We sell building toys to nurseries and families, and our range has no figure that very young children can build and pose by themselves. We want a magnetic stacking toy robot, 100,000 a year.

1. It is for children of three to six and uses no batteries.
2. It comes apart into at least five blocks. No joint may need a pull of more than 5 N.
3. It should look like a robot on wheels and tracks, but need not roll. One building step should take more thought than putting one block on another.
4. Apart from the head, which goes on top, the blocks above the base must stack in any order and swap between copies. Above the base, no block may push another away, whichever ends a child offers.
5. The head and the body turn all the way round. The arms swing at least 100 degrees forward and back from hanging, and stay where they are put.
6. It holds together when lifted by the head, and when held by the base and laid level.
7. It stands on a surface tilted by 8 degrees, in any pose.
8. With its arms down it fits a space 135 mm high, 85 mm wide and 70 mm deep. It weighs 100 g at most.
9. A child may lean on the head with 110 N, and will drop the toy 0.85 m onto a hard floor. No magnet may come free.
10. It must meet EN 71-1. No block may fit wholly into the small parts cylinder, 31.7 mm across and up to 57.1 mm deep. It will be chewed and wiped with a damp cloth.

The maker is a general toy firm. It works wood, card, sheet metal and plastics, sews, prints, glues, screws and welds, and buys in springs, rubber, magnets, turned parts and electronics.

# The design

**What a small hand and a loose magnet ask for**

Two needs pull against each other. A three-year-old must part every joint with less than 5 N, yet the figure must hang from its head and lie level from its base. At 80 g the whole toy weighs 0.8 N, so a joint of about 2 N sits well between. The other load is the child: 110 N on the head, and drops. What matters then is that no magnet gets out, so behind every outer weld I want a second barrier.

**Magnets that can turn over**

Fixed discs are the obvious choice, with north up throughout. They stack in any order, but two blocks offered top to top repel. Loose discs could turn over, but two in one block draw each other flat against their covers and stay there. A loose ball still rolls, so the blocks above the base carry 6 mm N42 balls: one in the head, four in the torso, two in the waist and one in each arm. Each lies in a room 6.5 mm wide behind 1 mm of plastic at the thinnest point. With 0.1 mm of air between two such walls, the balls sit 2.1 mm apart, and I estimate a pull of 1.9 N.

Loose balls cannot centre a joint. Each round block therefore has a stub under it, 10 mm across and 0.9 mm high, which turns in a socket 10.3 mm across and 1 mm deep. The stub stays off the socket's floor, so the wide flat faces carry the load. All these stubs and sockets are alike, which gives the free stacking order.

**A base that is also a puzzle**

A single wheeled block 18 mm deep would be simplest. With the arms level, the figure's centre of mass is about 59 mm up and 2.3 mm off the axis, by estimate. The flat under such a block ends 7.8 mm from its middle, so it tips at atan(5.5/59), about 5 degrees. That fails.

I cross two such blocks in a halving joint: a U-shaped track block, 42 mm wide, and a wheel block, 59 mm long, with fixed wheels. Both are 32 mm high and stand on the table. The nearest edge of support is now 13.4 mm out, which gives atan(11.1/59), about 11 degrees. The slots are 19.2 mm wide at their floors for blocks 18 mm deep, so they drop together easily and can turn by only a few degrees. This is also the step that takes some thought.

The bridge between the wheels is only 16 mm high. Two ball rooms with their walls would need 2 × (2.1 + 6.5) = 17.2 mm. The base therefore has fixed 8 × 3 mm discs, two in the wheel block with north out and one in the track block with south out. I estimate 1.7 N between the two blocks and 2.3 N at the hip. The waist's ball turns to suit the disc.

**Joints held by friction**

There are no motors, gears, bearings or cables. Neck, waist and hip turn about a vertical axis, so no weight turns them. At the neck, friction gives about 0.3 × 1.9 N × 13 mm = 7 N mm, which a child overcomes easily.

An arm of 7.6 g, with its centre of mass 12.2 mm from the shoulder, needs 0.075 × 12.2 = 0.9 N mm to stay level. The stub on each shoulder pad is dished, so it bears on a rim from 4 to 4.7 mm in radius: 0.3 × 1.9 × 4.35 = 2.5 N mm. Here the stub does touch the socket's floor, and the pad's face stays 0.1 mm clear.

The hip decides the lying-level case. The 56 g above it has its centre 41 mm up, or about 48 mm with the arms raised: 0.55 N × 48 mm = 26 N mm. If the blocks come out a tenth heavier, that grows to 29. The waist has a flat foot 30 mm across, which rests on both base blocks. Its shortest lever is 13.5 mm, so it holds 2.3 × 13.5 = 31 N mm.

The arms need room. The barrel torso is 22.8 mm in radius at its widest, and the arms' flats lie 24.1 mm from the middle. The top of each arm slants at 45 degrees to pass under the head's brim. With the torso straight on the base, the wheels sweep 31 mm from the middle, so a straight arm would run 7 mm into them. Each arm therefore bends out below the shoulder and hangs outside the wheels, out to 41.5 mm from the middle, where the 85 mm allowed gives 42.5 mm a side. Its hand sweeps 44.7 mm from the shoulder, which then stands 45.5 mm above the table. I estimate gaps of about 0.7 mm at the head, 0.9 mm at the wheels and 0.8 mm at the table.

**Hollow blocks, closed for good**

Screws would leave a way in, and glue is slow to control. I choose ABS, injection moulded in its colour, since it welds well by ultrasound and takes printing. The volume carries the tools for 19 different mouldings. Walls are mostly 1.6 mm, and 2 mm round the flat blocks, where 1 mm is the rim and 1 mm the ledge for the lid. Weld beads are 0.5 mm wide and 0.25 mm high.

The tools set where each block divides. The head parts at its widest line, so dome and bowl both pull straight. The torso's core can leave only by the wide lower end, so its lid is below. The hourglass waist is one shell with a lid in each end, which leaves its sides free of a weld seam. Side slides form the barrel and the hourglass. They also form the base blocks, whose tops and undersides need no draft and stand square. The arms have 0.6 degrees of draft and lean by as much, so that their sockets sit square on the pads.

Every magnet room gets its own welded cap, inside the block's outer weld. Towards the joining face a single wall covers the magnet, only 1 mm thick over a ball and 1.1 mm over the disc at the hip, because more would weaken the pull. Behind each flat end of a round block, six ribs run from the chamber towards the wall, to carry a push on that face. At the waist's throat, 110 N on a ring of about 110 mm² is only 1 MPa. The lids' welds are worse off in bending: I estimate 8 to 12 MPa there.

**Putting it together**

Each tray, cup or lid lies open side up in a non-magnetic nest. A magnet goes in, then its cap is welded. The nine balls need no pole check, but the three discs do. The shoulder pads are welded into the torso, then the outer lids and the dome are closed. Eyes and other graphics are to be printed last; they aren't in the model yet. The wheel block drops across the track block, and waist, torso, head and arms follow. Nothing opens for service; a damaged block is replaced.

**Against the brief**

- Age and power: met in form, with no batteries.
- Blocks and pull: seven blocks; 1.7 to 2.3 N by estimate, to be measured.
- Looks and the harder step: the crossed base gives the step and the wheels; the face and the track pattern must still be drawn for printing.
- Stacking and swapping: every pair above the base has a ball on both sides, so none should repel; to be tested with both poles of a magnet. Two wheel blocks from different copies can repel, which the brief allows. With the torso straight on the base, the bent arms hang and swing outside the wheels and clear of the table, by estimate.
- Movement: neck, waist and hip turn endlessly. With the waist under the torso, so do the arms. With the torso straight on the base, they go at least 110 degrees each way, by estimate, before their upper ends meet the base. The small gaps are to be checked on first mouldings. Each shoulder holds 2.5 N mm against 0.9 by estimate, to be tested.
- Holding together: by estimate, the neck holds 1.9 N against 0.7 N hanging below it, and the hip 31 N mm against 26 to 29. To be tested, as the hip's margin is thin. If a child holds only the track block, its magnet gives 1.7 × 7.8 = 13 N mm against 0.55 × 64 = 35, so the slot walls must carry the rest; their hold has to be worked out before release.
- Slope: about 11 degrees by estimate, to be tested.
- Size: met, at 120 mm high, 83 mm wide and 59 mm deep, against 135, 85 and 70.
- Mass: 72 to 80 g by estimate, to be weighed.
- Leaning, drops, chewing and wiping: to be tested, with the welds and the thin walls over the balls and the hip's disc as the open questions.
- EN 71-1: to be tested. On size, the arms are 63 mm long and the wheel block 59, both longer than the cylinder is deep. Nor do they fit leaning: the wheels are 32 mm across, wider than the bore, and the arms, 16 mm thick between their rounded edges, have √(31.7² − 16²) = 27 mm to lean across, where the sloping floor is 55 mm down, so √(27² + 55²) = 61 mm at most. The track block's smaller end, 32 × 18 mm, measures about 36 mm from corner to corner, and the round blocks are wider than the bore.

I accept three other weaknesses. The balls rattle. The head shows a seam at its brim and the torso one at its foot. The shoulders have no stops, so an arm pushed hard against the base comes off.

design.py (build123d, millimetres) builds the pieces and their assembly, and ends with product, the parts list, where each made piece names the folder of its shop programs. Its other words: bodies: what moves as one, the first standing still; joins: how the copies of a body hold; joints: a tree, each at 0 in the pose drawn; loose: taken away before the rest moves; rattles: tumbles in a closed room; stops: copies that meet at the end of a range; order: each copy with the way it comes from, and how far; show: about six seconds of the product at work; carries: the load of its use; yearly: how many are made in a year; spec: the ratings, loads, sizes and flows of such a product; drives: what moves each axis; tools: tool points with their payload.

FILE: design.py
"""Magnetic stacking toy robot: seven hollow ABS blocks, welded shut, that hold to each other by magnets."""

import functools
import math
from typing import NamedTuple

from build123d import *


# All blocks
WALL = 1.6
SKIN = 1.0  # wall over a ball magnet, at the thinnest point of its rounded seat
RIB, RIB_ROOT = 1.0, 1.15
INSIDE_R, ROOT_R = 0.8, 0.4  # inside corners, and the roots of walls and bosses
DRAFT = 1  # degrees
FINE_DRAFT = 0.6  # on ribs, and on the polished sides of the flat blocks
PLAY = 0.12  # a side, in step joints and round plugs
TONGUE_H = 1.0  # of a step joint
LIP_H = 2.0  # centres a round lid in its bore, inside the weld
BEAD_W, BEAD_TIP, BEAD_H = 0.5, 0.1, 0.25  # energy director: welding melts it flat, and the seam closes by its height
BEAD_SLOPE = math.degrees(math.atan((BEAD_W - BEAD_TIP) / 2 / BEAD_H))
PIN_D, PIN_L = 2.4, 3  # locating pins
LEAD_IN = 0.3
BOSS_D = PIN_D + 2 * (PLAY + RIB)

# Magnets. Balls pull on each other with 1.9 N, a ball on the wheel block's disc with 2.3 N, the base's discs with 1.7 N; the figure weighs 0.8 N
BALL_D = 6  # loose: it rolls over to suit its neighbour, even while another ball in its block draws it against the cap
CHAMBER_D, CHAMBER_H, SEAT_R = BALL_D + 0.5, BALL_D + 1.5, 2.8
DISC_D, DISC_T, DISC_EDGE = 8, 3, 0.2  # fixed, in the base, whose bridge has no room for two balls
DISC_PLAY = 0.2  # so little that the disc backs the wall in front of it
CAP_T, PLUG_H = 1.0, 1.0
CASING_H = SKIN + CHAMBER_H + PLUG_H  # from the outside of the skin to the mouth that the cap closes
CASING_TAPER = 2 * (CHAMBER_H + PLUG_H) * math.tan(math.radians(DRAFT))
MOUTH_D = CHAMBER_D + CASING_TAPER
CASING_D = MOUTH_D + 2 * RIB
CASING_ROOT_D = CASING_D + CASING_TAPER
GUSSETS, GUSSET_R, GUSSET_END_H = 6, 20.2, 1.6  # they carry a push from a casing out to the wall

# Joining faces, alike on all blocks: a low stub under each round block and on each shoulder, a socket on each top and in each arm
STUB_D, STUB_H = 10, 0.9
SOCKET_D, SOCKET_H = STUB_D + 0.3, STUB_H + 0.1  # the stub turns freely and stays off the floor
STUB, SOCKET = -STUB_H, SOCKET_H  # how far behind its joining face the skin over a magnet begins
DIMPLE_D, DIMPLE_H = 2.4, 0.5  # the stump of a pin gate lies sunk in it
DIMPLE_AT = {STUB: (3.4, 0, STUB), SOCKET: (10, 0, 0)}  # in the thick rim of a stub, or beside a socket

# Flat blocks (arms and base): a tray, with a lid sunk into its rim and welded to the ledge behind it in one unbroken loop
DEPTH = 18
RIM = 1.0
TRAY_WALL = RIM + 1.0  # rim and ledge; the pockets begin behind it, so the ledge runs past them unbroken
RIM_R, BACK_R, SEAM_R = 0.6, 1.2, 0.3
LEDGE_Z = WALL + BEAD_H

# Base: two blocks crossed in a halving joint. Slides mould their sides square, so that the figure stands plumb
BASE_H = 32
SLOT_W, SLOT_R = 19.2, 1.3
BASE_CORNER_R, FOOT_R = 1.5, 2.5
TRACK_W, TRACK_CHAMFER = 42, 7
WHEEL_L = 59  # alike at both ends
TRACK_PIN_X, TRACK_PIN_Y = 12.5, 9
WHEEL_PIN_X = 19

# Waist: an open hourglass, with a lid sunk into each end
WAIST_H = 33.5
SEAT_D = 30
SKIRT_CORNER, SKIRT_MID, SKIRT_EDGE_R = (21.1, 1.9), (16.9, 10.7), 3
THROAT, THROAT_BLEND_R = (10.8, 19.5), 2.5
BOWL_CORNER_R, BOWL_MID, BOWL_EDGE_R = 17.8, (15.2, 25.3), 2.2
FOOT_SEAM, TOP_SEAM, WAIST_LEDGE = (18.7, 2.7), (16.2, WALL), 1.5  # radius and depth of each rebate, and the ledge in it

# Torso
TORSO_H = 27
TORSO_FOOT_R, BELLY, TORSO_TOP_R = 22, (22.8, 11), 20.1
TORSO_FOOT_EDGE_R, TORSO_TOP_EDGE_R = 2.5, 0.8
TORSO_BORE_R = 20.6  # at the mouth, where the whole wall, 1.5 wide, is welded to the lid
TORSO_SEAM_Z = WALL  # the core can leave only by the barrel's wide end, so the lid's seam runs round the foot
COLLAR_R, COLLAR_H = 20, 1  # the fine ledge round the top edge
SHOULDER_X, SHOULDER_H = 24.1, TORSO_H / 2  # to the arm's flat
PAD_D, PAD_EDGE_R = 13, 1.2
PAD_SEAT_X = 21.4
PAD_FLANGE = SHOULDER_X - PAD_SEAT_X
DISH_D = 8  # the pad's stub bears in the arm's socket on its rim only, where friction has the most leverage

# Head
HEAD_H = 27
NECK_R, NECK_EDGE_R = 19.3, 1
BRIM, BRIM_R = (25.5, 6.8), 3.5
CROWN_R, CROWN_ARC = 21, 35
HEAD_STEP_R = 23.5

# Arm: x outward from the shoulder face, y up from the shoulder axis. It bends out, to swing past the wheels when the torso stands straight on the base
LAND = 5.5  # half the flat round the socket
ARM_TOP_IN, ARM_TOP_OUT = (-1.7, 12.5), (5.7, 19.9)
ARMPIT, WRIST = (0, -7), (8.5, -26)  # the inner side
ARM_BOW, ELBOW = (11.3, -6), (17.2, -15)  # the outer side
KNUCKLE, FINGER = (17.2, -43.6), (5, -43.6)  # the hand's end, which clears the table
ARM_BEND_R = 6
ARM_CORNER_R, HAND_CORNER_R = 1.5, 2.5
ARM_MAGNET_Z = 10.5  # behind the lid's face
ARM_PINS = [(11, -16.5)]
ARM_SWING = 24  # degrees forward of hanging

# Places in the stack. Each block is drawn as set together for welding, with its seams still open by a bead's height
WAIST_Z = BASE_H
SHELL_Z = WAIST_Z + BEAD_H
TORSO_Z = SHELL_Z + WAIST_H + BEAD_H
CUP_Z = TORSO_Z + BEAD_H
PAD_X, SHOULDER_Z = SHOULDER_X + BEAD_H, CUP_Z + SHOULDER_H
HEAD_Z = CUP_Z + TORSO_H
DOME_Z = HEAD_Z + BEAD_H

UP = (Align.CENTER, Align.CENTER, Align.MIN)
FROM_CORNER = (Align.MIN, Align.MIN)
OVER = (180, 0, 0)


def tan(degrees):
    return math.tan(math.radians(degrees))


def nearest(shape, *points):
    """The corners of a sketch that lie nearest to these points."""
    return [shape.vertices().sort_by_distance(point)[0] for point in points]


def moved_in(outline, by):
    """An outline moved inward, drawn anew in true lines and arcs."""
    with BuildSketch() as inner:
        for face in offset(outline, -by, mode=Mode.PRIVATE).faces():
            with BuildLine():
                for edge in face.edges():
                    if edge.geom_type == GeomType.LINE:
                        Line(edge @ 0, edge @ 1)
                    else:
                        ThreePointArc(edge @ 0, edge @ 0.5, edge @ 1)
            make_face()
    return inner.sketch


def inset(outline, by, corner=INSIDE_R):
    """The same, with its corners kept round."""
    return moved_in(moved_in(outline, by + corner), -corner)


def drafted(sketch, start, end, angle):
    """A prism from height start to height end, that narrows by the draft angle on its way."""
    with BuildPart() as prism:
        extrude(Pos(Z=start) * sketch, abs(end - start), dir=(0, 0, 1))
        draft(prism.faces().filter_by(Plane.XY, reverse=True), Plane.XY.offset(start), angle)
        if end < start:
            mirror(about=Plane.XY.offset(start), mode=Mode.REPLACE)
    return prism.part


def hollow_of(profile):
    """The room inside a round block, one wall within its half profile."""
    with BuildSketch() as room:
        add(profile)
        mirror(about=Plane.YZ)
        add(inset(room.sketch, WALL), mode=Mode.REPLACE)
        split(bisect_by=Plane.YZ)
    return room.sketch


def ring_bead(radius, z):
    """An energy director that stands on a round seam."""
    with BuildPart() as bead:
        with BuildSketch(Plane.XZ):
            with Locations((radius, z)):
                Polygon((-BEAD_W / 2, 0), (BEAD_W / 2, 0), (BEAD_TIP / 2, BEAD_H), (-BEAD_TIP / 2, BEAD_H), align=None)
        revolve(axis=Axis.Z)
    return bead.part


def bead_along(line, z):
    """An energy director that stands along the edge of a face."""
    with BuildPart() as bead:
        add(drafted(inset(line, -BEAD_W / 2), z, z + BEAD_H, BEAD_SLOPE))
        add(drafted(inset(line, BEAD_TIP / 2), z + BEAD_H, z, BEAD_SLOPE), mode=Mode.SUBTRACT)
    return bead.part


def pin():
    """A locating pin with a lead-in."""
    with BuildPart() as peg:
        Cone(PIN_D / 2, PIN_D / 2 - PIN_L * tan(DRAFT), PIN_L, align=UP)
        chamfer(peg.edges().sort_by(Axis.Z)[-1], LEAD_IN)
    return peg.part


def boss(height):
    """The boss that takes such a pin, cored to its foot; its mouth is at z = 0."""
    lean = height * tan(FINE_DRAFT)
    with BuildPart() as post:
        Cone(BOSS_D / 2, BOSS_D / 2 + lean, height, align=UP)
        Cone(PIN_D / 2 + PLAY, PIN_D / 2 + PLAY - lean, height, align=UP, mode=Mode.SUBTRACT)
    return post.part


# ---------------------------------------------------------------- magnets and joining faces (z = 0 is the face, +z points into its block)

def make_magnet():
    with BuildPart() as magnet:
        Sphere(BALL_D / 2)
    return magnet.part


def make_bridge_magnet():
    with BuildPart() as magnet:
        Cylinder(DISC_D / 2, DISC_T, align=UP)
        chamfer(magnet.edges().filter_by(GeomType.CIRCLE), DISC_EDGE)
    return magnet.part


def stub(height=STUB_H):
    """The pilot that keeps a joint on its axis, with a lead-in."""
    with BuildPart() as pilot:
        with Locations((0, 0, -height)):
            Cylinder(STUB_D / 2, height, align=UP)
        chamfer(pilot.edges().sort_by(Axis.Z)[0], LEAD_IN)
    return pilot.part


def socket():
    """The recess that a stub turns in, with a lead-in."""
    with BuildPart() as recess:
        Cone(SOCKET_D / 2 + SOCKET_H * tan(DRAFT), SOCKET_D / 2, SOCKET_H, align=UP)
        fillet(recess.edges().sort_by(Axis.Z)[-1], LEAD_IN)
        Cone(SOCKET_D / 2 + LEAD_IN, SOCKET_D / 2, LEAD_IN, align=UP)
    return recess.part


def dimple(level):
    """The hollow round a pin gate."""
    with BuildPart() as hollow:
        with Locations(DIMPLE_AT[level]):
            Cone(DIMPLE_D / 2, (DIMPLE_D - DIMPLE_H) / 2, DIMPLE_H, align=UP)
    return hollow.part


def casing(level):
    """The tube round a ball magnet, behind a stub or a socket."""
    with BuildPart() as tube:
        with Locations((0, 0, level + SKIN)):
            Cone(CASING_ROOT_D / 2, CASING_D / 2, CHAMBER_H + PLUG_H, align=UP)
    return tube.part


def chamber(level):
    """The room in that tube; its rounded seat arches the skin."""
    with BuildPart() as room:
        with Locations((0, 0, level + SKIN)):
            Cone(CHAMBER_D / 2, MOUTH_D / 2, CHAMBER_H + PLUG_H, align=UP)
        fillet(room.edges().filter_by(GeomType.CIRCLE).sort_by(Axis.Z)[0], SEAT_R)
    return room.part


def gussets(top, reach):
    """A star of ribs, highest at the casing."""
    with BuildSketch() as rib:
        with Locations((MOUTH_D / 2, 0)):
            Rectangle(reach, RIB_ROOT, align=(Align.MIN, Align.CENTER))
    with BuildPart() as star:
        with PolarLocations(0, GUSSETS, start_angle=90):
            add(drafted(rib.sketch, WALL, top, FINE_DRAFT))
        with BuildSketch(Plane.XZ):
            Polygon((0, 0), (reach, 0), (reach, WALL + GUSSET_END_H), (CASING_D / 2, top), (0, top), align=None)
        revolve(axis=Axis.Z, mode=Mode.INTERSECT)
    return star.part


def backing(level, reach=GUSSET_R):
    """What stands behind a round joining face: the casing with its rounded root, the gussets, and the wall made good behind a socket and its dimple."""
    root_r, root_z = SOCKET_D / 2 + RIB, WALL + max(level, 0)
    with BuildPart() as root:
        add(casing(level))
        Cylinder(root_r, root_z, align=UP)
        fillet(root.edges().filter_by_position(Axis.Z, root_z - PLAY, root_z + PLAY).sort_by(SortBy.RADIUS)[0], ROOT_R)
        split(bisect_by=Plane.XY.offset(WALL))
    with BuildPart() as back:
        add([root.part, gussets(level + CASING_H - ROOT_R, reach)])
        if level == SOCKET:
            with Locations((0, 0, WALL)):
                Cone(root_r + SOCKET_H, root_r, SOCKET_H, align=UP)
                with Locations(DIMPLE_AT[level]):
                    Cone(DIMPLE_D / 2 + 2 * DIMPLE_H, DIMPLE_D / 2, DIMPLE_H, align=UP)
    return back.part


def joining_face(wall, level, reach=GUSSET_R):
    """A moulding whose flat wall at z = 0 gets a stub or a socket, a magnet chamber and a gate dimple."""
    with BuildPart() as face:
        add(wall)
        add(backing(level, reach))
        if level == STUB:
            add(stub())
        else:
            add(socket(), mode=Mode.SUBTRACT)
        add([chamber(level), dimple(level)], mode=Mode.SUBTRACT)
    return face.part


def round_lid(profile, edge_r, seam_z, bore_r, level):
    """The end of a round block's profile, as a lid: its bead meets the land outside the bore, and its lip enters the bore."""
    lip_r = bore_r - LIP_H * tan(DRAFT) - PLAY
    with BuildPart() as plate:
        with BuildSketch(Plane.XZ) as section:
            add(profile)
            Rectangle(edge_r, seam_z, align=FROM_CORNER, mode=Mode.INTERSECT)
            with Locations((0, WALL)):
                Rectangle(lip_r, seam_z + LIP_H - WALL, align=FROM_CORNER)
                Rectangle(lip_r - RIB, seam_z + LIP_H, align=FROM_CORNER, mode=Mode.SUBTRACT)
            chamfer(nearest(section, (lip_r, seam_z + LIP_H)), LEAD_IN)
            fillet(nearest(section, (lip_r - RIB, WALL)), ROOT_R)
        revolve(axis=Axis.Z)
        add(ring_bead(bore_r + RIB / 2 + PLAY, seam_z))
    return joining_face(plate.part, level, lip_r - RIB / 2)


def make_chamber_cap():
    """A stepped plug: the second barrier round a magnet. Its bead bears at z = 0, the plug points up."""
    with BuildPart() as cap:
        with Locations((0, 0, -BEAD_H - CAP_T)):
            Cylinder(CASING_D / 2, CAP_T, align=UP)
        with Locations((0, 0, -BEAD_H)):
            Cylinder(MOUTH_D / 2 - PLAY, PLUG_H, align=UP)
        chamfer(cap.edges().sort_by(Axis.Z)[-1], LEAD_IN)
        add(ring_bead((MOUTH_D + CASING_D) / 4, -BEAD_H))
    return cap.part


# ---------------------------------------------------------------- head

@functools.cache
def head_profile():
    with BuildSketch() as profile:
        with BuildLine():
            crown = CenterArc((0, HEAD_H - CROWN_R), CROWN_R, 90, -CROWN_ARC)
            TangentArc(crown @ 1, BRIM, tangent=crown % 1)
            Polyline(BRIM, (NECK_R, 0), (0, 0), (0, HEAD_H))
        make_face()
        fillet(nearest(profile, BRIM), BRIM_R)
        fillet(nearest(profile, (NECK_R, 0)), NECK_EDGE_R)
    return profile.sketch


HEAD_SEAM_Z = head_profile().edges().sort_by(Axis.X)[-1].arc_center.Y  # a seam on the brim's widest line


def head_shell():
    """Dome and bowl as one shell, thickened inside the brim for the step joint."""
    with BuildPart() as shell:
        with BuildSketch(Plane.XZ):
            add(hollow_of(head_profile()))
            with Locations((HEAD_STEP_R - PLAY - RIB, 0)):
                Rectangle(HEAD_H, HEAD_H, align=FROM_CORNER, mode=Mode.SUBTRACT)
        room = revolve(axis=Axis.Z, mode=Mode.PRIVATE)
        with BuildSketch(Plane.XZ):
            add(head_profile())
        revolve(axis=Axis.Z)
        add(room, mode=Mode.SUBTRACT)
    return shell.part


def make_head_dome():
    with BuildPart() as dome:
        add(head_shell())
        split(bisect_by=Plane.XY.offset(HEAD_SEAM_Z))
        with Locations((0, 0, HEAD_SEAM_Z)):  # rebate for the bowl's tongue
            Cylinder(HEAD_STEP_R, TONGUE_H, align=UP, mode=Mode.SUBTRACT)
    return dome.part


def make_head_bowl():
    with BuildPart() as bowl:
        add(head_shell())
        split(bisect_by=Plane.XY.offset(HEAD_SEAM_Z), keep=Keep.BOTTOM)
        with BuildSketch(Plane.XY.offset(HEAD_SEAM_Z)):  # tongue
            Circle(HEAD_STEP_R - PLAY)
            Circle(HEAD_STEP_R - PLAY - RIB, mode=Mode.SUBTRACT)
        extrude(amount=TONGUE_H)
        add(ring_bead(HEAD_STEP_R - PLAY - RIB / 2, HEAD_SEAM_Z + TONGUE_H))
    return joining_face(bowl.part, STUB)


# ---------------------------------------------------------------- torso

@functools.cache
def torso_profile():
    """The barrel, up to its top face; the collar is cut from it."""
    foot, top = (TORSO_FOOT_R, 0), (TORSO_TOP_R, TORSO_H)
    with BuildSketch() as profile:
        with BuildLine():
            ThreePointArc(foot, BELLY, top)
            Polyline(top, (0, TORSO_H), (0, 0), foot)
        make_face()
        fillet(nearest(profile, foot), TORSO_FOOT_EDGE_R)
    return profile.sketch


TORSO_TOP = Location((0, 0, TORSO_H), OVER)


def torso_room():
    """The barrel's inside: it follows the skin above and runs straight down to the mouth."""
    with BuildPart() as room:
        with BuildSketch(Plane.XZ):
            add(hollow_of(torso_profile()))
            Rectangle(TORSO_H, TORSO_H / 2, align=FROM_CORNER)
            with Locations((0, TORSO_SEAM_Z)):
                Polygon((0, 0), (TORSO_BORE_R, 0), (TORSO_BORE_R - TORSO_H * tan(DRAFT), TORSO_H), (0, TORSO_H), align=None, mode=Mode.INTERSECT)
        revolve(axis=Axis.Z)
        with Locations(TORSO_TOP):  # the neck magnet's casing hangs from the top
            add(backing(SOCKET), mode=Mode.SUBTRACT)
            add(chamber(SOCKET))
    return room.part


def make_torso_cup():
    """The barrel, open below, with the neck's socket in its top and a seat for each shoulder pad."""
    with BuildPart() as cup:
        with BuildSketch(Plane.XZ) as barrel:
            add(torso_profile())
            with Locations((0, TORSO_SEAM_Z)):
                Rectangle(2 * TORSO_H, TORSO_H, align=(Align.MIN, Align.MAX), mode=Mode.SUBTRACT)
            with Locations((COLLAR_R, TORSO_H - COLLAR_H)):
                Rectangle(TORSO_H, TORSO_H, align=FROM_CORNER, mode=Mode.SUBTRACT)
            fillet(nearest(barrel, (COLLAR_R, TORSO_H)), TORSO_TOP_EDGE_R)
        revolve(axis=Axis.Z)
        add(torso_room(), mode=Mode.SUBTRACT)
        with Locations(TORSO_TOP):
            add([socket(), dimple(SOCKET)], mode=Mode.SUBTRACT)
        for side in (1, -1):
            with Locations(Plane((side * SHOULDER_X, 0, SHOULDER_H), z_dir=(side, 0, 0))):
                CounterBoreHole(CASING_ROOT_D / 2 + PLAY, PAD_D / 2 + PLAY, PAD_FLANGE, CASING_H)
    return cup.part


def make_torso_lid():
    """Closes the barrel from below and carries the waist magnet."""
    return round_lid(torso_profile(), BELLY[0], TORSO_SEAM_Z, TORSO_BORE_R, STUB)


def make_shoulder_pad():
    """A magnet casing whose flanged end is the rounded bump on the shoulder; the arm's flat lies at z = 0."""
    clear = SOCKET_H - STUB_H
    with BuildPart() as pad:
        with Locations((0, 0, clear)):
            Cylinder(PAD_D / 2, PAD_FLANGE - clear, align=UP)
        fillet(pad.edges().sort_by(Axis.Z)[0], PAD_EDGE_R)
        add([Pos(Z=clear) * stub(SOCKET_H + clear), casing(STUB)])
        add(chamber(STUB), mode=Mode.SUBTRACT)
        with Locations((0, 0, -SOCKET_H)):
            Cylinder(DISH_D / 2, clear, align=UP, mode=Mode.SUBTRACT)
        add(ring_bead((CASING_ROOT_D + 2 * PLAY + PAD_D) / 4, PAD_FLANGE))
    return pad.part


# ---------------------------------------------------------------- waist

@functools.cache
def waist_profile():
    """Half the hourglass."""
    bowl = (BOWL_CORNER_R, WAIST_H)
    with BuildSketch() as profile:
        with BuildLine():
            ThreePointArc(SKIRT_CORNER, SKIRT_MID, THROAT)
            ThreePointArc(THROAT, BOWL_MID, bowl)
            Polyline(bowl, (0, WAIST_H), (0, 0), (SEAT_D / 2, 0), SKIRT_CORNER)
        make_face()
        fillet(nearest(profile, SKIRT_CORNER), SKIRT_EDGE_R)
        fillet(nearest(profile, THROAT), THROAT_BLEND_R)
        fillet(nearest(profile, bowl), BOWL_EDGE_R)
    return profile.sketch


def upended(sketch):
    """A half section of the waist, turned end for end."""
    return mirror(sketch, Plane.XZ.offset(-WAIST_H / 2), mode=Mode.PRIVATE)


def waist_mouth(seam, depth):
    """Half an end's opening: the rebate for its lid, the ledge, and the bore down to a depth."""
    r, z = seam
    bore_r = r - WAIST_LEDGE
    with BuildSketch() as mouth:
        Polygon((0, 0), (r + z * tan(DRAFT), 0), seam, (bore_r, z), (bore_r - depth * tan(DRAFT), z + depth), (0, z + depth), align=None)
    return mouth.sketch


def waist_room():
    """The hourglass's inside; a core leaves by each end."""
    with BuildPart() as room:
        with BuildSketch(Plane.XZ):
            add([waist_mouth(FOOT_SEAM, WAIST_H / 2), upended(waist_mouth(TOP_SEAM, WAIST_H / 2))])
            add(hollow_of(waist_profile()), mode=Mode.INTERSECT)
            add([waist_mouth(FOOT_SEAM, LIP_H), upended(waist_mouth(TOP_SEAM, LIP_H))])
        revolve(axis=Axis.Z)
    return room.part


def make_waist_shell():
    """The hourglass in one piece, with no seam down its sides."""
    with BuildPart() as shell:
        with BuildSketch(Plane.XZ):
            add(waist_profile())
        revolve(axis=Axis.Z)
        add(waist_room(), mode=Mode.SUBTRACT)
    return shell.part


def waist_lid(profile, seam, level):
    r, z = seam
    return round_lid(profile, r - PLAY, z, r - WAIST_LEDGE, level)


def make_waist_foot():
    """The lower lid: one flat seat, with the hip's stub and magnet."""
    return waist_lid(waist_profile(), FOOT_SEAM, STUB)


def make_waist_top():
    """The upper lid, with the socket and magnet for the torso."""
    return waist_lid(upended(waist_profile()), TOP_SEAM, SOCKET)


# ---------------------------------------------------------------- flat blocks

class Pocket(NamedTuple):
    """A magnet's room behind a tray's side wall. It opens toward the lid, and has a cap of its own."""
    deep: float
    wide: float
    front_r: float  # its corners at the wall
    back_r: float
    magnet_z: float
    across: bool = False  # its two walls run right across a slim block

    @property
    def mouth_z(self):
        return self.magnet_z - self.wide / 2 - PLUG_H


BALL_POCKET = Pocket(CHAMBER_D, CHAMBER_D, SEAT_R, 1.5, ARM_MAGNET_Z, across=True)
DISC_POCKET = Pocket(DISC_T + DISC_PLAY, DISC_D + DISC_PLAY, ROOT_R, ROOT_R, DEPTH / 2)


class Block(NamedTuple):
    """A flat block: its outline, its kind of pocket, the places on the outline (x inward) of its pockets and sockets, and its locating pins."""
    outline: Sketch
    pocket: Pocket
    places: list
    sockets: list
    pins: list
    side_draft: float = 0


def pocket_outline(pocket, z, spare=0):
    """A pocket's section at height z, grown by spare; x runs inward from the block's outline."""
    grown = (pocket.magnet_z - z) * tan(FINE_DRAFT) + spare
    with BuildSketch() as outline:
        with Locations((TRAY_WALL + pocket.magnet_z * tan(FINE_DRAFT) + pocket.deep / 2, 0)):
            Rectangle(pocket.deep + 2 * grown, pocket.wide + 2 * grown)
        fillet(outline.vertices().group_by(Axis.X)[-1], pocket.back_r + grown)
        fillet(outline.vertices().group_by(Axis.X)[0], pocket.front_r + grown)
    return outline.sketch


def pocket_walls(pocket):
    """The block that a pocket is sunk in, from its mouth to the tray's floor."""
    size = pocket_outline(pocket, pocket.mouth_z, RIB + (DEPTH - WALL - pocket.mouth_z) * tan(FINE_DRAFT)).bounding_box()
    with BuildSketch() as outline:
        RectangleRounded(2 * (DEPTH if pocket.across else size.max.X), size.size.Y, RIB)
    return drafted(outline.sketch, DEPTH - WALL, pocket.mouth_z, FINE_DRAFT)


def pocket_room(pocket):
    """The pocket itself; a rib on its floor stops the magnet at its height."""
    with BuildPart() as room:
        add(drafted(pocket_outline(pocket, pocket.mouth_z), pocket.mouth_z, DEPTH - WALL, FINE_DRAFT))
        with BuildSketch(mode=Mode.PRIVATE) as rib:
            Rectangle(2 * DEPTH, RIB)
        add(drafted(rib.sketch, DEPTH - WALL, pocket.magnet_z + pocket.wide / 2, FINE_DRAFT), mode=Mode.SUBTRACT)
    return room.part


def pocket_cap(pocket):
    """A stepped plug, welded to a pocket's walls: the second barrier round its magnet. Its bead bears at z = 0."""
    plug = pocket_outline(pocket, pocket.mouth_z, -PLAY)
    inner, outer = plug.bounding_box(), pocket_outline(pocket, pocket.mouth_z, RIB).bounding_box()
    back = (inner if pocket.across else outer).max.X
    with BuildSketch() as flange:
        with Locations(((inner.min.X + back) / 2, 0)):
            RectangleRounded(back - inner.min.X, outer.size.Y, pocket.back_r + ROOT_R)
    with BuildPart() as bead:
        add(bead_along(pocket_outline(pocket, pocket.mouth_z, RIB / 2), -BEAD_H))
        split(bisect_by=Plane.YZ.offset(inner.min.X + RIB / 2))
        if pocket.across:
            split(bisect_by=Plane.YZ.offset(back - RIB), keep=Keep.BOTTOM)
    with BuildPart() as cap:
        extrude(Pos(Z=-BEAD_H) * plug, PLUG_H)
        chamfer(cap.faces().sort_by(Axis.Z)[-1].edges(), LEAD_IN / 2)
        extrude(Pos(Z=-BEAD_H) * flange.sketch, -CAP_T)
        add(bead.part)
    return cap.part


def wall_face(block, place):
    """A joining face on a tray's side wall, level with its magnet."""
    z = block.pocket.magnet_z
    return place * Pos(z * tan(block.side_draft), 0, z) * Rot(Y=90 + block.side_draft)


def tray(block):
    """A flat block's body: open at z = 0, where the lid sinks into its rim."""
    floor = DEPTH - WALL
    with BuildPart() as room:
        add(drafted(inset(block.outline, TRAY_WALL), 0, floor, FINE_DRAFT))
        with Locations([(x, y, LEDGE_Z) for x, y in block.pins]):  # for the lid's pins
            add(boss(floor - LEDGE_Z), mode=Mode.SUBTRACT)
        fillet(room.edges().group_by(Axis.Z)[-1], ROOT_R)
        with Locations(block.places):
            add(pocket_walls(block.pocket), mode=Mode.SUBTRACT)
            add(pocket_room(block.pocket))
    with BuildPart() as body:
        extrude(block.outline, DEPTH, dir=(0, 0, 1))
        if block.side_draft:
            draft(body.faces().filter_by(Plane.XY, reverse=True), Plane.XY, block.side_draft)
        fillet(body.faces().sort_by(Axis.Z)[-1].edges(), BACK_R)
        fillet(body.faces().sort_by(Axis.Z)[0].edges(), RIM_R)
        add(drafted(inset(block.outline, RIM, SEAM_R + PLAY), 0, LEDGE_Z, FINE_DRAFT), mode=Mode.SUBTRACT)
        add(room.part, mode=Mode.SUBTRACT)
        for place in block.sockets:
            add(wall_face(block, place) * socket(), mode=Mode.SUBTRACT)
    return body.part


def lid(block):
    """The plate that closes a tray. One bead runs all round it, outside the pockets, and a small one welds it to each boss."""
    with BuildPart() as plate:
        extrude(inset(block.outline, RIM + PLAY, SEAM_R + PLAY), WALL, dir=(0, 0, 1))
        fillet(plate.faces().sort_by(Axis.Z)[0].edges(), SEAM_R)
        add(bead_along(inset(block.outline, (RIM + PLAY + TRAY_WALL) / 2), WALL))
        with Locations([(x, y, WALL) for x, y in block.pins]):
            add([pin(), ring_bead((BOSS_D - RIB) / 2, 0)])
    return plate.part


@functools.cache
def track_block():
    """A U with chamfered lower corners; its disc lies under the floor of the slot, south pole out."""
    x, slot, c = TRACK_W / 2, SLOT_W / 2, TRACK_CHAMFER
    outer = [(x - c, 0), (x, c), (x - (BASE_H - c) * tan(FINE_DRAFT), BASE_H), (slot + BASE_H / 2 * tan(FINE_DRAFT), BASE_H)]
    with BuildSketch() as outline:
        Polygon((0, 0), *outer, (slot, BASE_H / 2), (0, BASE_H / 2), align=None)
        fillet(nearest(outline, *outer), BASE_CORNER_R)
        fillet(nearest(outline, (slot, BASE_H / 2)), SLOT_R)
        mirror(about=Plane.YZ)
    return Block(outline.sketch, DISC_POCKET, [Location((0, BASE_H / 2), -90)], [], [(side * TRACK_PIN_X, TRACK_PIN_Y) for side in (1, -1)])


@functools.cache
def wheel_block():
    """Two fixed wheels and the bridge between them. Both of its discs have their north pole out, so that the track block holds it either way up."""
    slot = SLOT_W / 2
    with BuildSketch() as outline:
        with Locations((0, BASE_H / 2)):
            SlotOverall(WHEEL_L, BASE_H)
        Trapezoid(SLOT_W + 2 * BASE_H * tan(FINE_DRAFT), BASE_H, 90 - FINE_DRAFT, mode=Mode.SUBTRACT)
        fillet(nearest(outline, (slot, 0), (-slot, 0)), FOOT_R)
        fillet(nearest(outline, (slot, BASE_H / 2), (-slot, BASE_H / 2)), SLOT_R)
    top, underside = Location((0, BASE_H), -90), Location((0, BASE_H / 2), 90)
    return Block(outline.sketch, DISC_POCKET, [top, underside], [top], [(side * WHEEL_PIN_X, BASE_H / 2) for side in (1, -1)])


@functools.cache
def arm_block():
    """A bar that bends out below the shoulder and widens into a hand; its ball lies behind the socket at the shoulder."""
    with BuildSketch() as outline:
        with BuildLine():
            Polyline((0, LAND), ARMPIT, WRIST, FINGER, KNUCKLE, ELBOW, ARM_BOW)
            TangentArc(ARM_BOW, ARM_TOP_OUT, tangent=(0, 1))
            Line(ARM_TOP_OUT, ARM_TOP_IN)
            TangentArc((0, LAND), ARM_TOP_IN, tangent=(0, 1))
        make_face()
        fillet(nearest(outline, ARM_TOP_IN, ARM_TOP_OUT), ARM_CORNER_R)
        fillet(nearest(outline, FINGER, KNUCKLE), HAND_CORNER_R)
        fillet(nearest(outline, ARMPIT, WRIST, ELBOW, ARM_BOW), ARM_BEND_R)
    return Block(outline.sketch, BALL_POCKET, [Location()], [Location()], ARM_PINS, FINE_DRAFT)


def make_track_tray():
    return tray(track_block())


def make_track_lid():
    return lid(track_block())


def make_wheel_tray():
    return tray(wheel_block())


def make_wheel_lid():
    return lid(wheel_block())


def make_right_arm_tray():
    return tray(arm_block())


def make_right_arm_lid():
    return lid(arm_block())


def make_left_arm_tray():
    return mirror(make_right_arm_tray(), Plane.YZ)


def make_left_arm_lid():
    return mirror(make_right_arm_lid(), Plane.YZ)


def make_arm_cap():
    return pocket_cap(BALL_POCKET)


def make_bridge_cap():
    return pocket_cap(DISC_POCKET)


# ---------------------------------------------------------------- the stack

FACING_FRONT = Plane((0, 0, 0), x_dir=(-1, 0, 0), z_dir=(0, 1, 0)).location
TRACK_AT = FACING_FRONT * Pos(Z=-DEPTH / 2)
WHEEL_AT = Rot(Z=90) * TRACK_AT


def arm_at(side):
    """Side 1 is the figure's left. The arm leans by its draft, so that its socket lies square on the pad."""
    seated = Rot(Y=side * FINE_DRAFT) * Pos(side * ARM_MAGNET_Z * tan(FINE_DRAFT), 0, -ARM_MAGNET_Z)
    return Pos(side * PAD_X, 0, SHOULDER_Z) * Rot(X=-ARM_SWING) * FACING_FRONT * seated


def face_at(point, inward):
    """A joining face, with z pointing into its block."""
    return Plane(point, z_dir=inward).location


PAD_FACES = [face_at((side * PAD_X, 0, SHOULDER_Z), (-side, 0, 0)) for side in (1, -1)]
FOOT_FACE, TOP_FACE = Pos(Z=WAIST_Z), Location((0, 0, TORSO_Z), OVER)
CASINGS = [  # each at the outside of its skin: torso lid, pads, torso cup, head, waist foot and top
    Pos(Z=TORSO_Z + STUB),
    *[face * Pos(Z=STUB) for face in PAD_FACES],
    Pos(Z=CUP_Z) * TORSO_TOP * Pos(Z=SOCKET),
    Pos(Z=HEAD_Z + STUB),
    FOOT_FACE * Pos(Z=STUB),
    TOP_FACE * Pos(Z=SOCKET),
]
BALL_POCKETS = [arm_at(1) * Rot(Z=180), arm_at(-1)]
DISC_POCKETS = [*[WHEEL_AT * place for place in wheel_block().places], TRACK_AT * track_block().places[0]]


def behind_wall(pocket):
    """Where a magnet lies against the drafted wall of its pocket."""
    return Pos(TRAY_WALL + pocket.magnet_z * tan(FINE_DRAFT), 0, pocket.magnet_z) * Rot(Y=90 + FINE_DRAFT)


if __name__ == "__main__":
    ball, disc, pad = make_magnet(), make_bridge_magnet(), make_shoulder_pad()
    cap, arm_cap, bridge_cap = make_chamber_cap(), make_arm_cap(), make_bridge_cap()
    assembly = Compound(children=[
        TRACK_AT * make_track_tray(),  # Track tray-1
        TRACK_AT * make_track_lid(),  # Track lid-1
        WHEEL_AT * make_wheel_tray(),  # Wheel tray-1
        WHEEL_AT * make_wheel_lid(),  # Wheel lid-1
        Pos(Z=SHELL_Z) * make_waist_shell(),  # Waist shell-1
        FOOT_FACE * make_waist_foot(),  # Waist foot-1
        TOP_FACE * make_waist_top(),  # Waist top-1
        Pos(Z=CUP_Z) * make_torso_cup(),  # Torso cup-1
        Pos(Z=TORSO_Z) * make_torso_lid(),  # Torso lid-1
        *[face * pad for face in PAD_FACES],  # Shoulder pad
        Pos(Z=HEAD_Z) * make_head_bowl(),  # Head bowl-1
        Pos(Z=DOME_Z) * make_head_dome(),  # Head dome-1
        arm_at(1) * make_left_arm_tray(),  # Left arm tray-1
        arm_at(1) * make_left_arm_lid(),  # Left arm lid-1
        arm_at(-1) * make_right_arm_tray(),  # Right arm tray-1
        arm_at(-1) * make_right_arm_lid(),  # Right arm lid-1
        *[place * Location((0, 0, CASING_H), OVER) * cap for place in CASINGS],  # Chamber cap
        *[place * Pos(Z=BALL_POCKET.mouth_z) * arm_cap for place in BALL_POCKETS],  # Arm cap
        *[place * Pos(Z=DISC_POCKET.mouth_z) * bridge_cap for place in DISC_POCKETS],  # Bridge cap
        *[place * Pos(Z=SKIN + BALL_D / 2) * ball for place in CASINGS],  # Magnet
        *[place * behind_wall(BALL_POCKET) * Pos(Z=BALL_D / 2) * ball for place in BALL_POCKETS],  # Magnet
        *[place * behind_wall(DISC_POCKET) * disc for place in DISC_POCKETS],  # Bridge magnet
    ])

TEAL, CORAL, BLACK, NATURAL = "#00a9b0 plastic", "#ee5f58 plastic", "#2b2a30 plastic", "#e8e2d0 plastic"
MOULDINGS = {
    "Head dome": TEAL, "Head bowl": TEAL, "Waist shell": TEAL, "Waist foot": TEAL, "Waist top": TEAL,
    "Torso cup": CORAL, "Torso lid": CORAL, "Shoulder pad": CORAL,
    "Left arm tray": CORAL, "Left arm lid": CORAL, "Right arm tray": CORAL, "Right arm lid": CORAL,
    "Track tray": BLACK, "Track lid": BLACK, "Wheel tray": BLACK, "Wheel lid": BLACK,
    "Chamber cap": NATURAL, "Arm cap": NATURAL, "Bridge cap": NATURAL,
}
CHAMBERED = ["Torso lid-1", "Shoulder pad-1", "Shoulder pad-2", "Torso cup-1", "Head bowl-1", "Waist foot-1", "Waist top-1"]  # in the order of CASINGS
ABOVE, BELOW, FRONT, LEFT, RIGHT = [0, 0, 1], [0, 0, -1], [0, -1, 0], [1, 0, 0], [-1, 0, 0]


def put(copies, way, travel=DEPTH):
    return {"put": copies, "from": way, "travel": travel}


def flat_block_steps(name, magnets, caps, block_at):
    """Tray into the nest, each magnet into its pocket and its cap over it, lid on top."""
    mouth = list(-Plane(block_at).z_dir)
    filled = [put([copy], mouth) for pair in zip(magnets, caps) for copy in pair]
    return {"group": name.lower(), "steps": [{"put": [f"{name} tray-1"]}, *filled, put([f"{name} lid-1"], mouth)]}


def capped_steps(shell, way):
    """A ball into its round chamber, and the cap over it."""
    number = CHAMBERED.index(shell) + 1
    return [{"put": [shell]}, put([f"Magnet-{number}"], way, TORSO_H), put([f"Chamber cap-{number}"], way, TORSO_H)]


def capped(*shells):
    """These mouldings, each with its ball and cap."""
    return [copy for n, shell in enumerate(CHAMBERED, 1) if shell in shells for copy in (shell, f"Magnet-{n}", f"Chamber cap-{n}")]


def stacked(name, on, moves, z):
    """A block that stands flat on the one below, its stub in that one's socket, held down by its weight and a pair of magnets; it turns all round, and lifts off."""
    return {"name": name, "type": "hinge", "on": on, "moves": moves, "at": [0, 0, z], "axis": ABOVE, "lifts_off": True}


def shoulder(name, side, faces):
    """Two balls press the arm's socket on the pad's stub with 1.9 N. Friction (0.3, at a mean radius of 4.35) holds 2.5 N mm; a level arm needs 0.9. It turns all round."""
    # The two faces hold the setting, but it is the magnets behind them that press, not a spring or a screw
    return {"name": f"{name} shoulder", "type": "hinge", "on": "torso", "moves": f"{name} arm", "at": [side * PAD_X, 0, SHOULDER_Z], "axis": RIGHT, "holds_by": faces}


def hand(name, side):
    """The tip of a hand; its claw is only printed, and carries nothing."""
    tip = arm_at(side) * Pos(-side * (FINGER[0] + KNUCKLE[0]) / 2, FINGER[1], ARM_MAGNET_Z)
    return {"on": f"{name} arm tray-1", "at": [round(v, 1) for v in tip.position], "payload_kg": 0}


product = {
    "name": "Magnetic stacking toy robot",
    "yearly": 100000,
    "pieces": {
        **{name: {"folder": name.lower().replace(" ", "_"), "material": "ABS", "finish": finish} for name, finish in MOULDINGS.items()},
        "Magnet": {"bought": f"ball magnet {BALL_D} mm, NdFeB N42, nickel plated", "material": "NdFeB", "finish": "chrome", "grams": 0.85, "rattles": True},
        "Bridge magnet": {"bought": f"MAGNET {DISC_D}x{DISC_T}"},  # sintered NdFeB N35, nickel plated; its poles are checked as it goes in
    },
    "bodies": {
        "track": ["Track tray-1", "Track lid-1", "Bridge magnet-3", "Bridge cap-3"],
        "wheels": ["Wheel tray-1", "Wheel lid-1", "Bridge magnet-1", "Bridge cap-1", "Bridge magnet-2", "Bridge cap-2"],
        "waist": ["Waist shell-1", *capped("Waist foot-1", "Waist top-1")],
        "torso": capped("Torso cup-1", "Torso lid-1", "Shoulder pad-1", "Shoulder pad-2"),
        "head": [*capped("Head bowl-1"), "Head dome-1"],
        "left arm": ["Left arm tray-1", "Left arm lid-1", "Magnet-8", "Arm cap-1"],
        "right arm": ["Right arm tray-1", "Right arm lid-1", "Magnet-9", "Arm cap-2"],
    },
    "joins": [  # every weld is ultrasonic
        *[[f"{name} lid-1", f"{name} tray-1", "weld"] for name in ("Track", "Wheel", "Left arm", "Right arm")],
        ["Waist foot-1", "Waist shell-1", "weld"],
        ["Waist top-1", "Waist shell-1", "weld"],
        ["Torso lid-1", "Torso cup-1", "weld"],
        ["Shoulder pad-1", "Torso cup-1", "weld"],
        ["Shoulder pad-2", "Torso cup-1", "weld"],
        ["Head dome-1", "Head bowl-1", "weld"],
        *[[f"Chamber cap-{n}", shell, "weld"] for n, shell in enumerate(CHAMBERED, 1)],
        *[[f"Arm cap-{n}", f"{name} arm tray-1", "weld"] for n, name in enumerate(("Left", "Right"), 1)],
        *[[f"Bridge cap-{n}", f"{name} tray-1", "weld"] for n, name in enumerate(("Wheel", "Wheel", "Track"), 1)],
    ],
    "joints": [
        # The wheel block sticks in the track block's slot by a pair of magnets, and lifts straight out.
        {"name": "halving", "type": "slide", "on": "track", "moves": "wheels", "at": [0, 0, BASE_H / 2], "axis": ABOVE, "loose": True, "range": [0, BASE_H]},
        # In these five a stub turns in a socket. Only a pair of magnets keeps it there, so each also pulls apart at about 2 N
        stacked("hip", "wheels", "waist", WAIST_Z),
        stacked("waist", "waist", "torso", TORSO_Z),
        stacked("neck", "torso", "head", HEAD_Z),
        shoulder("left", 1, ["Shoulder pad-1", "Left arm tray-1"]),
        shoulder("right", -1, ["Shoulder pad-2", "Right arm tray-1"]),
    ],
    "stops": [],  # the forearms pass outside the head, so nothing ends their turn
    "order": [
        flat_block_steps("Track", ["Bridge magnet-3"], ["Bridge cap-3"], TRACK_AT),
        flat_block_steps("Wheel", ["Bridge magnet-1", "Bridge magnet-2"], ["Bridge cap-1", "Bridge cap-2"], WHEEL_AT),
        flat_block_steps("Left arm", ["Magnet-8"], ["Arm cap-1"], arm_at(1)),
        flat_block_steps("Right arm", ["Magnet-9"], ["Arm cap-2"], arm_at(-1)),
        {"group": "waist foot", "steps": capped_steps("Waist foot-1", ABOVE)},
        {"group": "waist top", "steps": capped_steps("Waist top-1", BELOW)},
        {"group": "waist", "steps": [{"put": ["Waist shell-1"]}, put(["@waist foot"], BELOW), put(["@waist top"], ABOVE)]},
        {"group": "torso lid", "steps": capped_steps("Torso lid-1", ABOVE)},
        {"group": "left pad", "steps": capped_steps("Shoulder pad-1", RIGHT)},
        {"group": "right pad", "steps": capped_steps("Shoulder pad-2", LEFT)},
        {"group": "torso", "steps": [*capped_steps("Torso cup-1", BELOW), put(["@left pad"], LEFT), put(["@right pad"], RIGHT), put(["@torso lid"], BELOW)]},
        {"group": "head", "steps": [*capped_steps("Head bowl-1", ABOVE), put(["Head dome-1"], ABOVE)]},
        {"put": ["@track"]},
        put(["@wheel"], ABOVE, BASE_H + DEPTH),
        put(["@waist"], ABOVE),
        put(["@torso"], ABOVE),
        put(["@head"], ABOVE),
        put(["@left arm"], LEFT),
        put(["@right arm"], RIGHT),
    ],
    "drives": [],  # a child's hand moves every axis: no motor, supply, board or cable
    "tools": [hand("Left", 1), hand("Right", -1)],
    "carries": [{"on": ["Head dome-1"], "newtons": 110}],  # a child leans on the toy
    "show": [
        {"move": {"halving": 24}, "seconds": 0.6},
        {"move": {"halving": 0}, "seconds": 0.5},
        {"move": {"left shoulder": 90, "right shoulder": 90}, "seconds": 0.9},
        {"move": {"neck": 360}, "seconds": 1.2},
        {"move": {"waist": 45, "right shoulder": -110}, "seconds": 1},
        {"move": {"hip": -90, "left shoulder": -110, "right shoulder": 90}, "seconds": 1.1},
        {"move": {"hip": 0, "waist": 0, "left shoulder": 0, "right shoulder": 0}, "seconds": 1},
    ],
    "spec": {"size": [None, None, DOME_Z + HEAD_H], "grams": 72},
}
